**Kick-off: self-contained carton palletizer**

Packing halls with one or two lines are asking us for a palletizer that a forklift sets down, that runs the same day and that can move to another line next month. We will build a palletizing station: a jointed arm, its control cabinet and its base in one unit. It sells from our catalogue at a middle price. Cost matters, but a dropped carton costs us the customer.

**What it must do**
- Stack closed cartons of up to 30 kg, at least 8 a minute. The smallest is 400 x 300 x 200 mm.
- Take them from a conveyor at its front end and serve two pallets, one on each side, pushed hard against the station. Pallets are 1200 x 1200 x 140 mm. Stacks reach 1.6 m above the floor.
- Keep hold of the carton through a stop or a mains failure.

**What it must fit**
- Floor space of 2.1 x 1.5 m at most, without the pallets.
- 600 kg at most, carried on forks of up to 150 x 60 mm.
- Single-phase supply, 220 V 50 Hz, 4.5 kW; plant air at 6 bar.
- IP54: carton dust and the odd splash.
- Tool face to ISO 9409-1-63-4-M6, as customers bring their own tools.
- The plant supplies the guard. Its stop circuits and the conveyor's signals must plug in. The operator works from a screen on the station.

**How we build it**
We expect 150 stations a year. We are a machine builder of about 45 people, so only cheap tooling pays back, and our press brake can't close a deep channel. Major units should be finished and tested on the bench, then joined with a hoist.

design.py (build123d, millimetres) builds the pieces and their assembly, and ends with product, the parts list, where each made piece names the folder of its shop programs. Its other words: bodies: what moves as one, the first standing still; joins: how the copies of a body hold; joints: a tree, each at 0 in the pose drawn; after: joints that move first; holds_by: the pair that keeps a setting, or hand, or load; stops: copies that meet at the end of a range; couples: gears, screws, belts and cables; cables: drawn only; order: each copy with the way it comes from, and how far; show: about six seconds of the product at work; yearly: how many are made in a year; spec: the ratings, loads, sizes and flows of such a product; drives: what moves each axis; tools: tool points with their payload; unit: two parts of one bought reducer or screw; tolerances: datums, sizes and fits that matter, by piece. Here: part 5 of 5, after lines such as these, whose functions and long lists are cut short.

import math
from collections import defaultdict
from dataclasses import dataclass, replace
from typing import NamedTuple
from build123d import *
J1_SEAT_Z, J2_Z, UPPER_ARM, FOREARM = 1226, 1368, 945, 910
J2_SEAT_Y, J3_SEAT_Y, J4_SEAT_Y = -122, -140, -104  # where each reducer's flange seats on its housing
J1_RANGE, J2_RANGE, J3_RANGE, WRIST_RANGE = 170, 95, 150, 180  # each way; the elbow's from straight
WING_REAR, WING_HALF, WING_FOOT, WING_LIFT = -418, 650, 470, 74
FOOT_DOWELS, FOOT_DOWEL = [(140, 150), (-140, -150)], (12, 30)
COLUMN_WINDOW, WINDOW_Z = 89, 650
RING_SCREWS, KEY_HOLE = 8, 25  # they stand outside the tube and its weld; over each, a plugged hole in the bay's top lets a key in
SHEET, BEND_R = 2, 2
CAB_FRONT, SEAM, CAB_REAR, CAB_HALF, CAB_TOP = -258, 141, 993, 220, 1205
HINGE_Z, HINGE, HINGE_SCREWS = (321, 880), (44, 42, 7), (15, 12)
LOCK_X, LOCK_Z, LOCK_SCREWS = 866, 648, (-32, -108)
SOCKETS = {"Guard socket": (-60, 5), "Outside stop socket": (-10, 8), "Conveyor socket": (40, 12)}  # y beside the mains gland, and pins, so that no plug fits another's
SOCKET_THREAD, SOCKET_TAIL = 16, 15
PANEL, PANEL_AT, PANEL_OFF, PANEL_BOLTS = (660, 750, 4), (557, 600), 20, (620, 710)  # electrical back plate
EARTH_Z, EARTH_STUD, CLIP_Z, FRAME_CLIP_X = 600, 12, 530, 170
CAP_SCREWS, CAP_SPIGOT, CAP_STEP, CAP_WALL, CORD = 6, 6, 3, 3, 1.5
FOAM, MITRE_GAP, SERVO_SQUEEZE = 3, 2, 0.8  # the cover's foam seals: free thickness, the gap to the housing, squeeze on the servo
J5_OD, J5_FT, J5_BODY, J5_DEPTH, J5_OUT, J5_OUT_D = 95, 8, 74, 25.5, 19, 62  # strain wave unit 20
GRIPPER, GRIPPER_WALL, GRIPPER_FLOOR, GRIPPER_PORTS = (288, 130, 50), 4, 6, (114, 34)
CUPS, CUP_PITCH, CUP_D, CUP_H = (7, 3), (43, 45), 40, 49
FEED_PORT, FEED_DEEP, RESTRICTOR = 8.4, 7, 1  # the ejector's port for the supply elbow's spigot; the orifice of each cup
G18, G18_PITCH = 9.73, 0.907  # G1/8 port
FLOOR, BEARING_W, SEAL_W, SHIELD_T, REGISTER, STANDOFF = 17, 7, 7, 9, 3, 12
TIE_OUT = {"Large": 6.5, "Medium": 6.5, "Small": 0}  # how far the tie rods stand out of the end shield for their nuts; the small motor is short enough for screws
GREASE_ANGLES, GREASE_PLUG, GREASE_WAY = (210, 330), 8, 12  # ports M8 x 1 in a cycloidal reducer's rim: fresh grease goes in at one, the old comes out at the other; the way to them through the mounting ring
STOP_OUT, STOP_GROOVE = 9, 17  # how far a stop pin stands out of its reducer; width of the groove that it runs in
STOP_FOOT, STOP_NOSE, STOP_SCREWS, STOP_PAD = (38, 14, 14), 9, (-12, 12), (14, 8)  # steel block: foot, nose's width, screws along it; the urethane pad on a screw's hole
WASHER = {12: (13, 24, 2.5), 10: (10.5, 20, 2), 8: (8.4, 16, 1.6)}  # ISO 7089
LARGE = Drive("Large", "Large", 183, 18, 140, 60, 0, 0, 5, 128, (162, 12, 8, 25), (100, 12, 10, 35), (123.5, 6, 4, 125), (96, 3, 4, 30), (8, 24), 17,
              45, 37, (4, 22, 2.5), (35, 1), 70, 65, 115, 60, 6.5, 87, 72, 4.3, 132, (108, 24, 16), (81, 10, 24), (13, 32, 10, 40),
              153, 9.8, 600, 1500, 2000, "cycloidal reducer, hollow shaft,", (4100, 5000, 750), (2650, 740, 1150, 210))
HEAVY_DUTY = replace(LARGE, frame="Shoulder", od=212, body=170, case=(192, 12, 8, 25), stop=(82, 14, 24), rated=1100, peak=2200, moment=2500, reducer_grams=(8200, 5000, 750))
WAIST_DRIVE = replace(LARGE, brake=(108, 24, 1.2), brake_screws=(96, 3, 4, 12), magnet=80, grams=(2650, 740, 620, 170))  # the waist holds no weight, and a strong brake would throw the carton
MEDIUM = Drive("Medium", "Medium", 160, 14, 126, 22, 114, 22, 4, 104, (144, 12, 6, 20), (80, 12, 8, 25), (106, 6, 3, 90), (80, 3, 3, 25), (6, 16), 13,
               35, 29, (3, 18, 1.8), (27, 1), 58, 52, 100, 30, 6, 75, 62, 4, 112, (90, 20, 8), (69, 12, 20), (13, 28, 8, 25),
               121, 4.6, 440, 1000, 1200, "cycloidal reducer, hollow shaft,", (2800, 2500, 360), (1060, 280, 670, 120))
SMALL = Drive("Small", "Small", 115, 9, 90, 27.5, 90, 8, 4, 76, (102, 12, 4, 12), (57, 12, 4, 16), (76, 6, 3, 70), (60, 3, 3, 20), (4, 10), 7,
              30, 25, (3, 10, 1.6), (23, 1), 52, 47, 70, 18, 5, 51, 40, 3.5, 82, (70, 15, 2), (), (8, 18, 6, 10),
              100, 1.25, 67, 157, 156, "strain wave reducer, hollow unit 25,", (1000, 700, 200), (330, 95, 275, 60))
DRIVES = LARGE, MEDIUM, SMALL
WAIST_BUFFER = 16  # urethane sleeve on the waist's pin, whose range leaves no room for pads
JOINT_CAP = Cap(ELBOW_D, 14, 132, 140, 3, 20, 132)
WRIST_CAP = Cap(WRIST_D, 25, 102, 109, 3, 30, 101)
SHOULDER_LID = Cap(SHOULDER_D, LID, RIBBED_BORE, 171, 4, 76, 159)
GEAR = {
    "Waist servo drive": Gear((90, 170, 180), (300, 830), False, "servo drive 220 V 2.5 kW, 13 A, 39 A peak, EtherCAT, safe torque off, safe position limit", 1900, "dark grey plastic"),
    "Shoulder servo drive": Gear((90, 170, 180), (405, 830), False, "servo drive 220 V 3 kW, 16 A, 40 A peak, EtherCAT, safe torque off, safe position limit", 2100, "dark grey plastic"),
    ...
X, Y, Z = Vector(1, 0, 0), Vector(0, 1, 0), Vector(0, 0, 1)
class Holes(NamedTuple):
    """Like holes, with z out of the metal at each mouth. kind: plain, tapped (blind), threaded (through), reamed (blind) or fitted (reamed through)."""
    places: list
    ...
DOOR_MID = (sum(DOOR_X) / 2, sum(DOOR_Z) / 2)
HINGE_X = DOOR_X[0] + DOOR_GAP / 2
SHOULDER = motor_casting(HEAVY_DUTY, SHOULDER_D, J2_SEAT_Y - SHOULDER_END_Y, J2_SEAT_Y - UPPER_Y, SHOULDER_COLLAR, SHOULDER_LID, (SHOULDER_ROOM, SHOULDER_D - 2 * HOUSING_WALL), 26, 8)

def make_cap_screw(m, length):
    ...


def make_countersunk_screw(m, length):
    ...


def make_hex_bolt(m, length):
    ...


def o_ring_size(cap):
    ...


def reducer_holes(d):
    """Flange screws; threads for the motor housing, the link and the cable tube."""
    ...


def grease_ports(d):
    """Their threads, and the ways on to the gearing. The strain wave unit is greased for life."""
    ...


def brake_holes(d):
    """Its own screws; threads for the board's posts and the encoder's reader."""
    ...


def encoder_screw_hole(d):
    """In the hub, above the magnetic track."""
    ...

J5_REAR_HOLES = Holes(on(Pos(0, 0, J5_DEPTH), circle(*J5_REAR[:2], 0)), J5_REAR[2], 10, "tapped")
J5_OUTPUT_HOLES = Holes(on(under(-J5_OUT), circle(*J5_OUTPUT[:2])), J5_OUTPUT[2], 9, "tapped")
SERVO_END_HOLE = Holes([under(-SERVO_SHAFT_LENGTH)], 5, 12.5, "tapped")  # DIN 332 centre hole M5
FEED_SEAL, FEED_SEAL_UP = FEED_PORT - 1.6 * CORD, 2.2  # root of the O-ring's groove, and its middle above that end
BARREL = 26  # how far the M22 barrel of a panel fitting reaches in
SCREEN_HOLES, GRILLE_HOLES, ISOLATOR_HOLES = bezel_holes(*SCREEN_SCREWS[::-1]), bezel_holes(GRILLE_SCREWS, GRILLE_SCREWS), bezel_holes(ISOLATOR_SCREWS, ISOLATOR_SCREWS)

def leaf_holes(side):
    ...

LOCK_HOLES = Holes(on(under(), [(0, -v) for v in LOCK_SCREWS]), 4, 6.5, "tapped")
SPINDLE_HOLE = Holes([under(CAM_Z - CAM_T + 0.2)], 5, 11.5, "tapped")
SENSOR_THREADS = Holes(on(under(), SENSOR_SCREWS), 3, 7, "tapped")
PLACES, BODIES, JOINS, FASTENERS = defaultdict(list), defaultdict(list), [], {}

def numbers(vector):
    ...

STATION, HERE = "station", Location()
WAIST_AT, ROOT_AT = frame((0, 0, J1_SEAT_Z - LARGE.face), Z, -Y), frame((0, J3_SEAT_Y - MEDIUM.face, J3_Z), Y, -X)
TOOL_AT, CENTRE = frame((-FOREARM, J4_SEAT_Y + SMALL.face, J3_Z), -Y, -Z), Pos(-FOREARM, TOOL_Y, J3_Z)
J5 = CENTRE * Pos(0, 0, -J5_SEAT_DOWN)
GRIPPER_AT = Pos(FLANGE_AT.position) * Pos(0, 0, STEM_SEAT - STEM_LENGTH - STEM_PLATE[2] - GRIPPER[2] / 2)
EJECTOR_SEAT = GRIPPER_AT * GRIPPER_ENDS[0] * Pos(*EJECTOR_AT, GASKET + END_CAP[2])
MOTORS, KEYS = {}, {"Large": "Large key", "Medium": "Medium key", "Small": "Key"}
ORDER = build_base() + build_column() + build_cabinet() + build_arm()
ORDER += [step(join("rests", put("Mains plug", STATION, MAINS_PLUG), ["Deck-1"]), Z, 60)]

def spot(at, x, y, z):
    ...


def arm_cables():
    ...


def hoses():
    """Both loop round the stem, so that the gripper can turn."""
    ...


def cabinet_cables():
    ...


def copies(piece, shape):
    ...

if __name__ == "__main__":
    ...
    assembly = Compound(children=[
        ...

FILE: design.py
        *copies("Cap screw M4x12 with thread lock", make_cap_screw(4, 12)),  # Cap screw M4x12 with thread lock
        *copies("Cap screw M4x16 with thread lock", make_cap_screw(4, 16)),  # Cap screw M4x16 with thread lock
        *copies("Cap screw M4x20 with thread lock", make_cap_screw(4, 20)),  # Cap screw M4x20 with thread lock
        *copies("Cap screw M4x30 with thread lock", make_cap_screw(4, 30)),  # Cap screw M4x30 with thread lock
        *copies("Cap screw M5x12 with thread lock", make_cap_screw(5, 12)),  # Cap screw M5x12 with thread lock
        *copies("Cap screw M5x16 with thread lock", make_cap_screw(5, 16)),  # Cap screw M5x16 with thread lock
        *copies("Cap screw M6x16 with thread lock", make_cap_screw(6, 16)),  # Cap screw M6x16 with thread lock
        *copies("Cap screw M6x20 with thread lock", make_cap_screw(6, 20)),  # Cap screw M6x20 with thread lock
        *copies("Cap screw M8x16 with thread lock", make_cap_screw(8, 16)),  # Cap screw M8x16 with thread lock
        *copies("Cap screw M8x25 with thread lock", make_cap_screw(8, 25)),  # Cap screw M8x25 with thread lock
        *copies("Cap screw M10x35 with thread lock", make_cap_screw(10, 35)),  # Cap screw M10x35 with thread lock
        *copies("Cap screw M12x40 with thread lock", make_cap_screw(12, 40)),  # Cap screw M12x40 with thread lock
        *copies("Countersunk screw M3x10 with thread lock", make_countersunk_screw(3, 10)),  # Countersunk screw M3x10 with thread lock
        *copies("Countersunk screw M3x12 with thread lock", make_countersunk_screw(3, 12)),  # Countersunk screw M3x12 with thread lock
        *copies("Countersunk screw M6x12 with thread lock", make_countersunk_screw(6, 12)),  # Countersunk screw M6x12 with thread lock
        *copies("Countersunk screw M6x20 with thread lock", make_countersunk_screw(6, 20)),  # Countersunk screw M6x20 with thread lock
        *copies("Countersunk screw M8x20 with thread lock", make_countersunk_screw(8, 20)),  # Countersunk screw M8x20 with thread lock
        *copies("Countersunk screw M8x35 with thread lock", make_countersunk_screw(8, 35)),  # Countersunk screw M8x35 with thread lock
        *copies("Hexagon bolt M10x20", make_hex_bolt(10, 20)),  # Hexagon bolt M10x20
        *copies("Hexagon bolt M12x25", make_hex_bolt(12, 25)),  # Hexagon bolt M12x25
        *copies("Hexagon bolt M16x50", make_hex_bolt(16, 50)),  # Hexagon bolt M16x50
    ])


# ================================================================ product
RED, WHITE, BLACK = "#96121a paint", "#e4e2db paint", "#1d1b1c paint"
STEEL, SHEET_STEEL, ALUMINIUM, CAST = "mild steel S235", "steel DC01", "aluminium 6061-T6", "aluminium A356"
MADE = [(("Deck", "Skirt", "Base rib", "Front plate", "Rear plate", "Wing side", "Wing end", "Fork tunnel", "Column pad", "Anchor tab", "Sensor plate", "Pallet spacer"), STEEL, BLACK),
        (("Column tube", "Column foot", "Column head", "Gusset"), STEEL, "dark grey paint"),
        (("Door side", "Far side", "Roof", "Console panel", "Rear panel", "Rear top", "Visor", "Door", "Door stop upright", "Door stop rail", "Bay cover", "Bay far side", "Bay top"), SHEET_STEEL, WHITE),
        (("Back plate",), "galvanised steel DX51D", "zinc steel"),
        (("Waist housing", "Shoulder housing", "Elbow housing", "Forearm root", "Wrist housing", "Tool housing"), CAST, RED),
        (("Upper arm tube", "Forearm tube"), ALUMINIUM, RED),
        (("Shoulder lid", "Joint cap", "Wrist cap"), ALUMINIUM, "#2b2929 paint"),
        (("Ribbed cover",), "aluminium 6063-T6", "#2b2929 paint"),
        (("Tool motor cover", *[f"{d.size} cable comb" for d in DRIVES]), "PA12", "black plastic"),
        (("Mounting ring", "Servo adapter", "Tool flange", "Tool stem", "Stem plate", *[f"{d.size} {part}" for d in DRIVES for part in ("motor housing", "end shield", "cable tube")]), ALUMINIUM, "aluminium"),
        (("Gripper body",), "aluminium 6063-T6", "aluminium"),
        (("Gripper end cap", "Ejector end cap"), ALUMINIUM, "#1ba9c4 paint"),
        (("Gripper gasket", "Cover gasket"), "rubber NBR", "black rubber"),
        ([f"{d.size} rotor shaft" for d in DRIVES], "steel C45", "bright steel"),
        (("Stop block",), "alloy steel 42CrMo4", "bright steel"),
        (("Joint board",), "FR4", "green plastic")]


def unit(name, material, finish, grams, *holes, male=(), **more):
    threads = [t for h in holes for t in h.threads()] + [{"male": True, "d": d, "pitch": pitch, "from": [0, 0, z0], "to": [0, 0, z1]} for d, pitch, z0, z1 in male]
    return {"bought": name, "material": material, "finish": finish, "grams": grams, **({"threads": threads} if threads else {}), **more}


def reducer_units(d):
    reducer = f"{d.gearing} {d.ratio} to 1, {d.rated} N m, peak {d.peak} N m, with its output bearing for {d.moment} N m and its inner lip seal, flange {d.od}"
    case, output, input_ = d.reducer_grams
    units = {"reducer case": unit(reducer, "alloy steel", "blackened steel", case, reducer_holes(d)[1], grease_ports(d)[0]), "reducer output": unit(reducer, "bearing steel", "bright steel", output, *reducer_holes(d)[2:]),
             "reducer input": unit(reducer, "alloy steel", "bright steel", input_), "reducer seal": unit(reducer, "rubber NBR", "black rubber", d.seal * 0.3)}
    if d.stop:
        _, pin, length = d.stop
        units["stop pin"] = unit(f"hardened dowel pin ISO 8734, {pin} m6 x {length}", "bearing steel 100Cr6", "bright steel", round(pin ** 2 * length * 0.0062))
    return {f"{d.frame} {part}": entry for part, entry in units.items()}


def brake_units(d):
    brake, (magnet, hub) = f"spring-applied brake {d.brake[2]} N m, 24 V, hollow shaft {d.shaft}", d.grams[2:]
    return {f"{d.brake_name} brake": unit(brake, "steel", "blackened steel", magnet, *brake_holes(d)[1:]), f"{d.brake_name} brake hub": unit(brake, "steel", "bright steel", hub)}


def drive_units(d):
    motor = f"frameless servo motor {d.stator} x {d.stack}, bore {d.rotor_bore}, {d.motor_nm} N m, 220 V, potted, with thermistor and flying leads"
    encoder = f"magnetic encoder ring and reader {d.ring_d}, bore {d.shaft}, absolute 18 bit, multi-turn without a battery (Wiegand), two channels, 5 V 0.14 A"
    bearing = f"thin section ball bearing {d.journal} x {d.bearing} x {BEARING_W}, shielded"
    (stator, rotor), (wide, long, _) = d.grams[:2], d.key
    units = {"motor stator": unit(motor, "laminated silicon steel", "copper", stator), "motor rotor": unit(motor, "steel", "nickel", rotor),
             "face O-ring": {"bought": f"ORING {d.face_seal}x{CORD}"},
             "encoder ring": unit(encoder, "stainless steel", "dark grey plastic", d.shaft, encoder_screw_hole(d)), "encoder reader": unit(encoder, "aluminium", "black plastic", 6),
             "bearing inner ring": unit(bearing, "bearing steel", "bright steel", d.journal * 0.4), "bearing outer ring": unit(bearing, "bearing steel", "bright steel", d.journal * 0.6),
             "shaft seal": unit(f"rotary shaft seal {d.sleeve} x {d.seal} x {SEAL_W}, type A, nbr", "rubber NBR", "black rubber", d.seal * 0.3),
             "motor plug": unit(f"hybrid motor connector {d.plug[0]} x {d.plug[1]}, keyed, 3 poles and earth 400 V {d.plug[3]} A, 6 signal contacts, flange socket with plug, metal shell on the earth contact", "zinc", "nickel", round(d.plug[0] * d.plug[1] * 0.1)),
             "cable bush": unit(f"nylon cable grommet bush for a bore of {d.tube[0] - 2 * d.tube[1]:g}", "PA6", "black plastic", round(d.tube[0] * 0.021, 1)),
             "wave washer": unit(f"wave washer for a bearing of {d.bearing}, free height 2.5", "spring steel", "blackened steel", round(d.bearing * 0.047, 1), flexible=True)}
    if TIE_OUT[d.size]:
        units |= {"tie rod": {"bought": "ROD M{}x{}".format(*d.ties[2:])}, "tie rod nut": {"bought": f"ISO10511 M{d.ties[2]}"}}
    key = unit(f"parallel key DIN6885 A {wide} x {wide} x {long}, steel C45", "steel C45", "bright steel", round(wide ** 2 * long * 0.0075, 1))
    return {KEYS[d.size]: key, **{f"{d.size} {part}": entry for part, entry in units.items()}}


def through_thread(m, h, fine=0):
    return Holes([Pos(0, 0, h)], m, h, fine=fine)


M22 = [(22, 1.5, 0, -BARREL)]
TOOL_REDUCER = "strain wave reducer, unit 20, 50 to 1, 25 N m, peak 56 N m, with its crossed roller bearing"
TOOL_SERVO = "servo motor 60 mm, 220 V 200 W, 0.64 N m, 3000 rpm, with absolute multi-turn encoder, one cable"
CUP, LAMP = "bellows suction cup 40 mm, 2.5 folds, nitrile, G1/8 male with 1 mm flow restrictor, 42 N", "dome signal lamp 76 mm, LED three colours, 24 V 2 W"
SUPPLY_FITTING, AIR_FITTING = "tall swivel elbow G1/8 for 8 mm tube, push-in, with plug-in spigot 8, 10 bar", "tall swivel elbow G1/8 for 8 mm tube, push-in, 10 bar"
HINGE_UNIT, LOCK = "screw-on cabinet hinge 44 x 42, zinc", "locking handle for cabinets, 146 x 34, quarter turn with detent, with cam"
BOUGHT = {
    "Large stop buffer": unit(f"urethane buffer sleeve {LARGE.stop[1]} x {WAIST_BUFFER} x {STOP_OUT}", "TPU", "#d9a21c plastic", 1.3),
    "Stop pad": unit("push-in urethane buffer {} x {}, stem 11".format(*STOP_PAD), "TPU", "#d9a21c plastic", 1.9),
    **{f"Washer M{m}": {"bought": f"ISO7089 M{m}", "finish": "zinc steel"} for m in WASHER},
    "Mitre seal": unit(f"self-adhesive foam seal {FOAM} x {FOAM}, EPDM", "foam", "black rubber", 0.5), "Servo seal": unit(f"self-adhesive foam seal {2 * FOAM} x {FOAM}, EPDM", "foam", "black rubber", 0.7),
    "Grease plug": unit("taper screw plug DIN906 M8x1, steel, hexagon socket 4", "steel", "zinc steel", 2.6, male=[(GREASE_PLUG, 1, 0, -GREASE_PLUG)]),
    "Feed O-ring": {"bought": f"ORING {FEED_SEAL:g}x{CORD}"},
    "Standoff": unit("brass board spacer M3, 12 long, stud and thread", "brass", "brass", 2.6, Holes([Pos(0, 0, STANDOFF)], 3, 7), male=[(3, 0.5, 0, -6)]),
    "Tool reducer case": unit(TOOL_REDUCER, "alloy steel", "blackened steel", 620, J5_REAR_HOLES), "Tool reducer output": unit(TOOL_REDUCER, "bearing steel", "bright steel", 420, J5_OUTPUT_HOLES),
    "Tool reducer input": unit(TOOL_REDUCER, "alloy steel", "bright steel", 70),
    "Tool servo motor": unit(TOOL_SERVO, "aluminium", "black paint", 720), "Tool servo rotor": unit(TOOL_SERVO, "steel", "bright steel", 260, SERVO_END_HOLE),
    "Tool servo encoder housing": unit(TOOL_SERVO, "aluminium", "#a5222a paint", 110), "Tool servo encoder cap": unit(TOOL_SERVO, "PA6", "black plastic", 40),
    "Tie rod": {"bought": f"ROD M4x{SHOULDER_LID.screw}"}, "Tie rod nut": {"bought": "ISO4032 M4"}, "Lock nut": {"bought": "ISO4035 M12", "finish": "zinc steel"},
    "Dowel pin": {"bought": "ISO2338 6x12"}, "Dowel pin 12x30": {"bought": "ISO2338 {}x{}".format(*FOOT_DOWEL)}, "Heat-set insert": {"bought": "INSERT M3x4"}, "Clinch nut": {"bought": "CLINCH M5"},
    "Air elbow": unit("bulkhead push-in elbow M12 x 1, 6 to 8 mm tube, 10 bar", "PBT", "#e6e3dc plastic", 12, male=[(12, 1, 0, -13)]),
    "Elbow nut": unit("bulkhead nut M12 x 1, 14 across flats", "brass", "nickel", 1.9, through_thread(12, 4, 1)),
    "Suction cup nipple": unit(CUP, "brass", "nickel", 12.3, male=[(G18, G18_PITCH, 0, 6)]), "Bellows suction cup": unit(CUP, "rubber NBR", "#0f3050 plastic", 9.9),
    "Vacuum ejector": unit("multi-stage vacuum ejector cartridge 22, flanged, with silencer and non-return valve; at 5 bar it uses 105 L/min and draws 340 L/min, to -0.75 bar", "PA6", "black plastic", 50),
    "Supply elbow": unit(SUPPLY_FITTING, "PBT", "black plastic", 30, male=[(G18, G18_PITCH, 0, -5)]),
    "Sensing elbow": unit(AIR_FITTING, "PBT", "black plastic", 18, male=[(G18, G18_PITCH, 0, -5)]),
    "Supply elbow collar": unit(SUPPLY_FITTING, "acetal (POM)", "#3f6fc0 plastic", 1), "Sensing elbow collar": unit(AIR_FITTING, "acetal (POM)", "#3f6fc0 plastic", 1),
    **{f"{piece} O-ring": {"bought": f"ORING {o_ring_size(cap):g}x{CORD}"} for piece, cap in (("Shoulder lid", SHOULDER_LID), ("Joint cap", JOINT_CAP), ("Wrist cap", WRIST_CAP))},
    "Pallet sensor": unit("photoelectric sensor 24 V 1 W, background suppression, 300 mm", "PBT", "#6b6548 plastic", 35, SENSOR_THREADS),
    "Weld spacer": unit("weld spacer M8 x 20, 16 across", "mild steel S235", WHITE, 24, through_thread(8, PANEL_OFF)),
    "Panel nut": unit("panel nut M22 x 1.5", "PA6", "black plastic", 3, through_thread(22, 5, 1.5)),
    "Dome lamp foot": unit(LAMP, "ABS", "black plastic", 60, male=M22), "Dome lamp lens": unit(LAMP, "PC", "#dcdce8 plastic", 30),
    **{f"{job} button": unit(f"industrial push button 22 mm, momentary, 1 NO, 24 V, {colour}", "PBT", f"{colour} plastic", 35, male=M22) for job, colour in (("Start", "green"), ("Pause", "yellow"), ("Reset", "blue"), ("Brake release", "black"))},
    "Emergency stop button": unit("compact emergency stop, M22 barrel, 40 mm mushroom, latching, 2 NC, 24 V", "PBT", "red plastic", 60, male=M22),
    "Touch screen": unit("touch screen 13.3 inch, 24 V 15 W, IP65", "ABS", "black plastic", 2100, SCREEN_HOLES),
    "Isolator": unit("rotary cam switch 32 A, 2 positions 0-1, 2-pole, lockable", "PA6", "#c8281e plastic", 230, ISOLATOR_HOLES),
    "Filter fan": unit("filter fan 150 x 150, 24 V 6 W, 100 m3/h, IP54", "ABS", "light grey plastic", 450, GRILLE_HOLES), "Outlet filter": unit("outlet filter 150 x 150, IP54", "ABS", "light grey plastic", 160, GRILLE_HOLES),
    "Air inlet": unit("bulkhead quick coupling plug M22 x 1.5, 10 mm tube", "brass", "nickel", 95, male=M22),
    "Cable gland": unit("cable gland M20 x 1.5, cable 7 to 13 mm, nylon, IP68", "PA6", "black plastic", 11, male=[(20, 1.5, 0, -8)]),
    "Gland nut": unit("gland locknut M20 x 1.5", "PA6", "black plastic", 2, through_thread(20, 6, 1.5)), "Sensor cable gland": {"bought": "GLAND M12"},
    **{piece: unit(f"circular connector M12 A, {pins} pins, panel, front mount, IP67, with flying leads", "brass", "nickel", 22, male=[(SOCKET_THREAD, 1.5, 0, -SOCKET_TAIL)]) for piece, (_, pins) in SOCKETS.items()},
    "Socket nut": unit("panel nut M16 x 1.5, 19 across flats", "brass", "nickel", 2.8, through_thread(SOCKET_THREAD, 3, 1.5)),
    "Key hole plug": unit(f"rubber blanking plug for a hole of {KEY_HOLE}, panel {SHEET}, IP67", "rubber EPDM", "light grey plastic", 2.2),
    "Mains cable clamp": unit("two-piece cable clamp for 12 mm, on a raised weld plate", "mild steel S235", "dark grey paint", 110),
    "Window bush": unit(f"rubber edge grommet for a hole of {COLUMN_WINDOW}", "rubber EPDM", "black rubber", 11),
    "Mains plug": unit("industrial mains plug IEC 60309, 2P + E, 230 V 32 A", "PA6", "blue plastic", 220),
    "Mounting rail": unit("top-hat rail EN 60715, 35 x 7.5", "galvanised steel DX51D", "zinc steel", 130),
    "Earth stud": unit(f"earthing stud M5 x {EARTH_STUD} with a contact flange of 14, for stud welding, steel 4.8, copper plated", "mild steel S235", "copper", 2.9, male=[(5, 0.8, 1, EARTH_STUD)]),
    "Earth lug": unit("bare ring terminal 6 mm2, M5", "copper, tinned", "tin", 2.2), "Earth nut": {"bought": "ISO4032 M5"},
    "Earth lock washer": unit("spring lock washer M5, DIN 127 B, 5.1 x 9.2 x 1.2", "spring steel", "zinc steel", 0.4),
    "Wire clip": unit("self-adhesive cable clip 20 x 20, for 4 mm", "PA6", "white plastic", 1.1),
    "Door gasket": unit("self-adhesive foam seal 10 x 6, EPDM", "foam", "black rubber", 30),
    "Hinge frame leaf": unit(HINGE_UNIT, "zinc", "black paint", 40, leaf_holes(-1)), "Hinge door leaf": unit(HINGE_UNIT, "zinc", "black paint", 38, leaf_holes(1)),
    "Lock body": unit(LOCK, "zinc", "chrome", 190, LOCK_HOLES), "Lock handle": unit(LOCK, "zinc", "chrome", 260, SPINDLE_HOLE), "Lock cam": unit("cam for a quarter-turn handle, 42 long", "steel", "zinc steel", 22),
    **{name: unit(gear.bought, "steel", gear.finish, gear.grams) for name, gear in GEAR.items()},
    **{name: entry for d in DRIVES for name, entry in drive_units(d).items()},
    **{name: entry for d in (*DRIVES, WAIST_DRIVE) for name, entry in brake_units(d).items()},
    **{name: entry for d in (*DRIVES, HEAVY_DUTY) for name, entry in reducer_units(d).items()},
}

AXES = [  # joint, on, moves, a point on the axis, axis, range, body that carries the motor, ratio, rated and peak N m, degrees a second
    ("waist", STATION, "waist", (0, 0, J1_SEAT_Z - LARGE.face), Z, (-J1_RANGE, J1_RANGE), STATION, -LARGE.ratio, LARGE.rated, LARGE.peak, 120),
    ("shoulder", "waist", "upper arm", (0, J2_SEAT_Y - LARGE.face, J2_Z), Y, (-J2_RANGE, J2_RANGE), "upper arm", HEAVY_DUTY.ratio, HEAVY_DUTY.rated, HEAVY_DUTY.peak, 120),
    ("elbow", "upper arm", "forearm", ROOT_AT.position, Y, (90 - J3_RANGE, 90 + J3_RANGE), "upper arm", -MEDIUM.ratio, MEDIUM.rated, MEDIUM.peak, 120),
    ("wrist", "forearm", "wrist", TOOL_AT.position, Y, (-WRIST_RANGE, WRIST_RANGE), "forearm", -SMALL.ratio, SMALL.rated, SMALL.peak, 234),
    ("tool", "wrist", "tool", spot(J5, 0, 0, -J5_OUT), Z, (-WRIST_RANGE, WRIST_RANGE), "wrist", -50, 22, 56, 234)]


def pose(waist, shoulder, elbow, tool, seconds):
    """The wrist keeps the gripper level."""
    return {"move": {"waist": waist, "shoulder": shoulder, "elbow": elbow, "wrist": -shoulder - elbow, "tool": tool}, "seconds": seconds}


PIECES = {**{name: {"folder": name.lower().replace(" ", "_"), "material": material, "finish": finish} for names, material, finish in MADE for name in names}, **FASTENERS, **BOUGHT}
PIECES["Shoulder housing"]["threads"] = SHOULDER.holes[2].threads()  # for the tie rods

GRIP = spot(GRIPPER_AT, 0, 0, -GRIPPER[2] / 2 - CUP_H)  # the lip of the middle cup

product = {
    "name": "Palletizing robot: five-axis arm with vacuum gripper, control cabinet and base",
    "yearly": 150,
    "pieces": PIECES,
    "bodies": dict(BODIES),
    "joins": JOINS,
    "joints": [*[{"name": name, "type": "hinge", "on": base, "moves": link, "at": numbers(at), "axis": numbers(axis), "range": list(reach)} for name, base, link, at, axis, reach, *_ in AXES],
               *[{"name": f"{name} rotor", "type": "hinge", "on": carrier, "moves": f"{name} rotor", "at": numbers(at), "axis": numbers(axis)} for name, _, _, at, axis, _, carrier, *_ in AXES],
               {"name": "door", "type": "hinge", "on": STATION, "moves": "door", "at": [HINGE_X, -CAB_HALF - HINGE[2], DOOR_MID[1]], "axis": [0, 0, -1], "range": [0, 180], "after": {"latch": 90}, "holds_by": "hand"},
               {"name": "latch", "type": "hinge", "on": "door", "moves": "latch", "at": [LOCK_X, -CAB_HALF, LOCK_Z], "axis": [0, 1, 0], "range": [0, 90], "holds_by": ["Lock handle-1", "Lock body-1"]}],  # detent and stops lie inside the handle
    "stops": [{"joint": "door", "at": 180, "between": ["Hinge door leaf-1", "Hinge frame leaf-1"]}],
    "couples": [{"follows": f"{name} rotor", "drive": name, "ratio": ratio, "between": MOTORS[name][1], "unit": True} for name, *_, ratio, _, _, _ in AXES],
    # Stretched out with 30 kg and the gripper level, as it works, the shoulder holds 1010 N m of its 1100, and the elbow 400 of its 440; a pallet's cycles ask under 750 rms of the shoulder.
    #   The speeds are those of the empty arm. With a carton the controller keeps the worst cup to 28 N of its 42, a reserve of 1.5. For 30 kg with its centre 150 under the lips, an outer cup has 14 N of weight and,
    #   for each m/s2, 1.4 N more in lifting, 10 across the gripper (7.1 tipping, 2.9 slip at a friction of 0.5) and 6.6 along it. So the limits are 3 m/s2 up, 1.3 across and 2 along, the swing's outward pull included;
    #   they are shared where they act at once, and lower for a taller carton (1.1 across at 400 high). That gives 10 cartons a minute, and asks at most 1400 N m of the shoulder, 280 of the waist,
    #   36 of the wrist (rated 67) and 30 of the tool reducer's bearing (91 allowed).
    # The drives' safe position limits brake each axis before the end of its range; the stop blocks behind them bear the peak torque, and are changed after a crash.
    "drives": [{"joint": name, "by": MOTORS[name][0], "rated": rated, "peak": peak, "speed": speed, "brake": name != "tool"} for name, *_, rated, peak, speed in AXES],
    "tools": [{"on": "Bellows suction cup-11", "at": numbers(GRIP), "payload_kg": 30}],
    # Mains, 220 V 4.5 kW (21 A): plug, cable 3 x 4 mm2, gland, clamp, isolator, breaker C25, filter; from there two contactors in series, the terminal block and a fuse each (16, 16, 10, 6, 4 A)
    #   feed the five servo drives (2.5 mm2 each), and a tap ahead of the contactors feeds the 24 V supply.
    # Earth: from the mains cable to the terminal block, and from there a wire each to the studs of deck, column, door, back plate, shell and front bay, and to the lug in the waist housing;
    #   the other links have the earth core of the motor that they carry. It reaches the bonded stator by the stator's own lead, and the link by the socket's metal shell, which is screwed to a bare spot on the end shield.
    # Motors, 220 V three-phase from their drives, in one orange cable each with screened pairs for encoder and thermistor, which the drive reads: waist 13 A and shoulder 16 A (11.5 mm, 4 x 2.5, sockets 40 A),
    #   elbow 7.6 A (10 mm, 4 x 1, 25 A), wrist 2.8 A (10 A) and tool 1.6 A (9 mm, 4 x 0.5). The braking resistor hangs on the shoulder's drive; the other drives have theirs inside.
    # 24 V, 7.3 A of 10, through the buffer module and the circuit protector, with a blue wire to a channel: controller 2.2 A of 3, brakes 2.2 of 4, safety relay with both contactors' coils and safe torque off 0.7 of 1,
    #   the drives' logic 1.7 of 3, joint boards 0.2 of 1, fan 0.3 of 1. From the controller: screen, start and pause, lamp, valves, vacuum switch, pallet sensors, the buffer's contact, the conveyor's socket.
    # Joint bus (violet), from the controller in one lead to the waist's board and in another to those of shoulder, elbow and wrist: the boards' 24 V, which stays on; the brakes' 24 V, through the safety relay;
    #   their return; an RS-485 pair. The terminators in the free sockets at its two ends are left out
    #   Each board makes 5 V for its encoder, reads its second channel and switches its own brake (grey leads). The drives follow the controller on EtherCAT (light grey).
    # Stop, category 1: the button, the guard's socket and the outside stop's socket go to the safety relay in two channels each, and both resets go there too. The arm doesn't limit its force: the plant's
    #   scanner or light curtain, and its stop, reset and start outside the arm's reach, plug into these sockets and are no part of the station. The relay's first contacts have the axes run down at the carton's limits.
    #   After 1.5 s, with the arm at rest, its delayed ones take the drives' torque off (blue chain), open both contactors and cut the brakes' rail; the encoders go on counting.
    #   If the mains fails, the buffer keeps the 24 V up, the drives stop the lifting axes on their own charge, and each brake closes when its axis stands. A drive that trips has only its own brake closed; the others run down.
    #   The waist's brake, 1.2 N m x 153 = 180 N m, slows the gripper at 1.5 m/s2 at most: 29 N on the worst cup, 39 with the swing's full outward pull. Those of the lifting axes must hold the arm and are harder:
    #   if one of their drives trips in mid-move the carton may drop, inside the guard. Held down, the release button feeds the rail for the one brake that is chosen on the screen.
    # Air, 6 bar: inlet, filter regulator, suction valve, blue tube through the arm (0.6 bar lost), pale hose, supply elbow, ejector. That valve is open without current, so a stop keeps the carton held.
    #   The second tube and hose lead the vacuum back to its switch, and blow off. Ports and the ejector's flange are sealed with sealant. At -0.6 bar the 21 cups hold 880 N, three times the carton;
    #   with three of them off the carton, their restrictors leak 24 L/min, the vacuum stays, and the rest hold 750 N.
    "cables": [*arm_cables(), *hoses(), *cabinet_cables()],
    "order": ORDER,
    "tolerances": {"together": [["Deck", "Column foot"]]},
    "show": [pose(0, -20, -22, 0, 1), pose(0, -5, -2, 0, 0.7), pose(105, -8, -8, -15, 2), pose(105, -48, -12, -15, 1), pose(105, -10, 0, -15, 0.8), pose(-80, -25, -10, 80, 2.3), pose(0, 0, 0, 0, 1.1)],
    "spec": {"grams": 540000, "size": [None, 2 * WING_HALF, None], "volts": 220, "watts": 4500, "ip": 54,
             "flows": [{"of": "air", "bar": -0.6, "in": numbers(GRIP + Z * (CUP_H - 8)), "out": numbers(spot(EJECTOR_SEAT, 0, 0, -20)), "bore": RESTRICTOR}]},
}
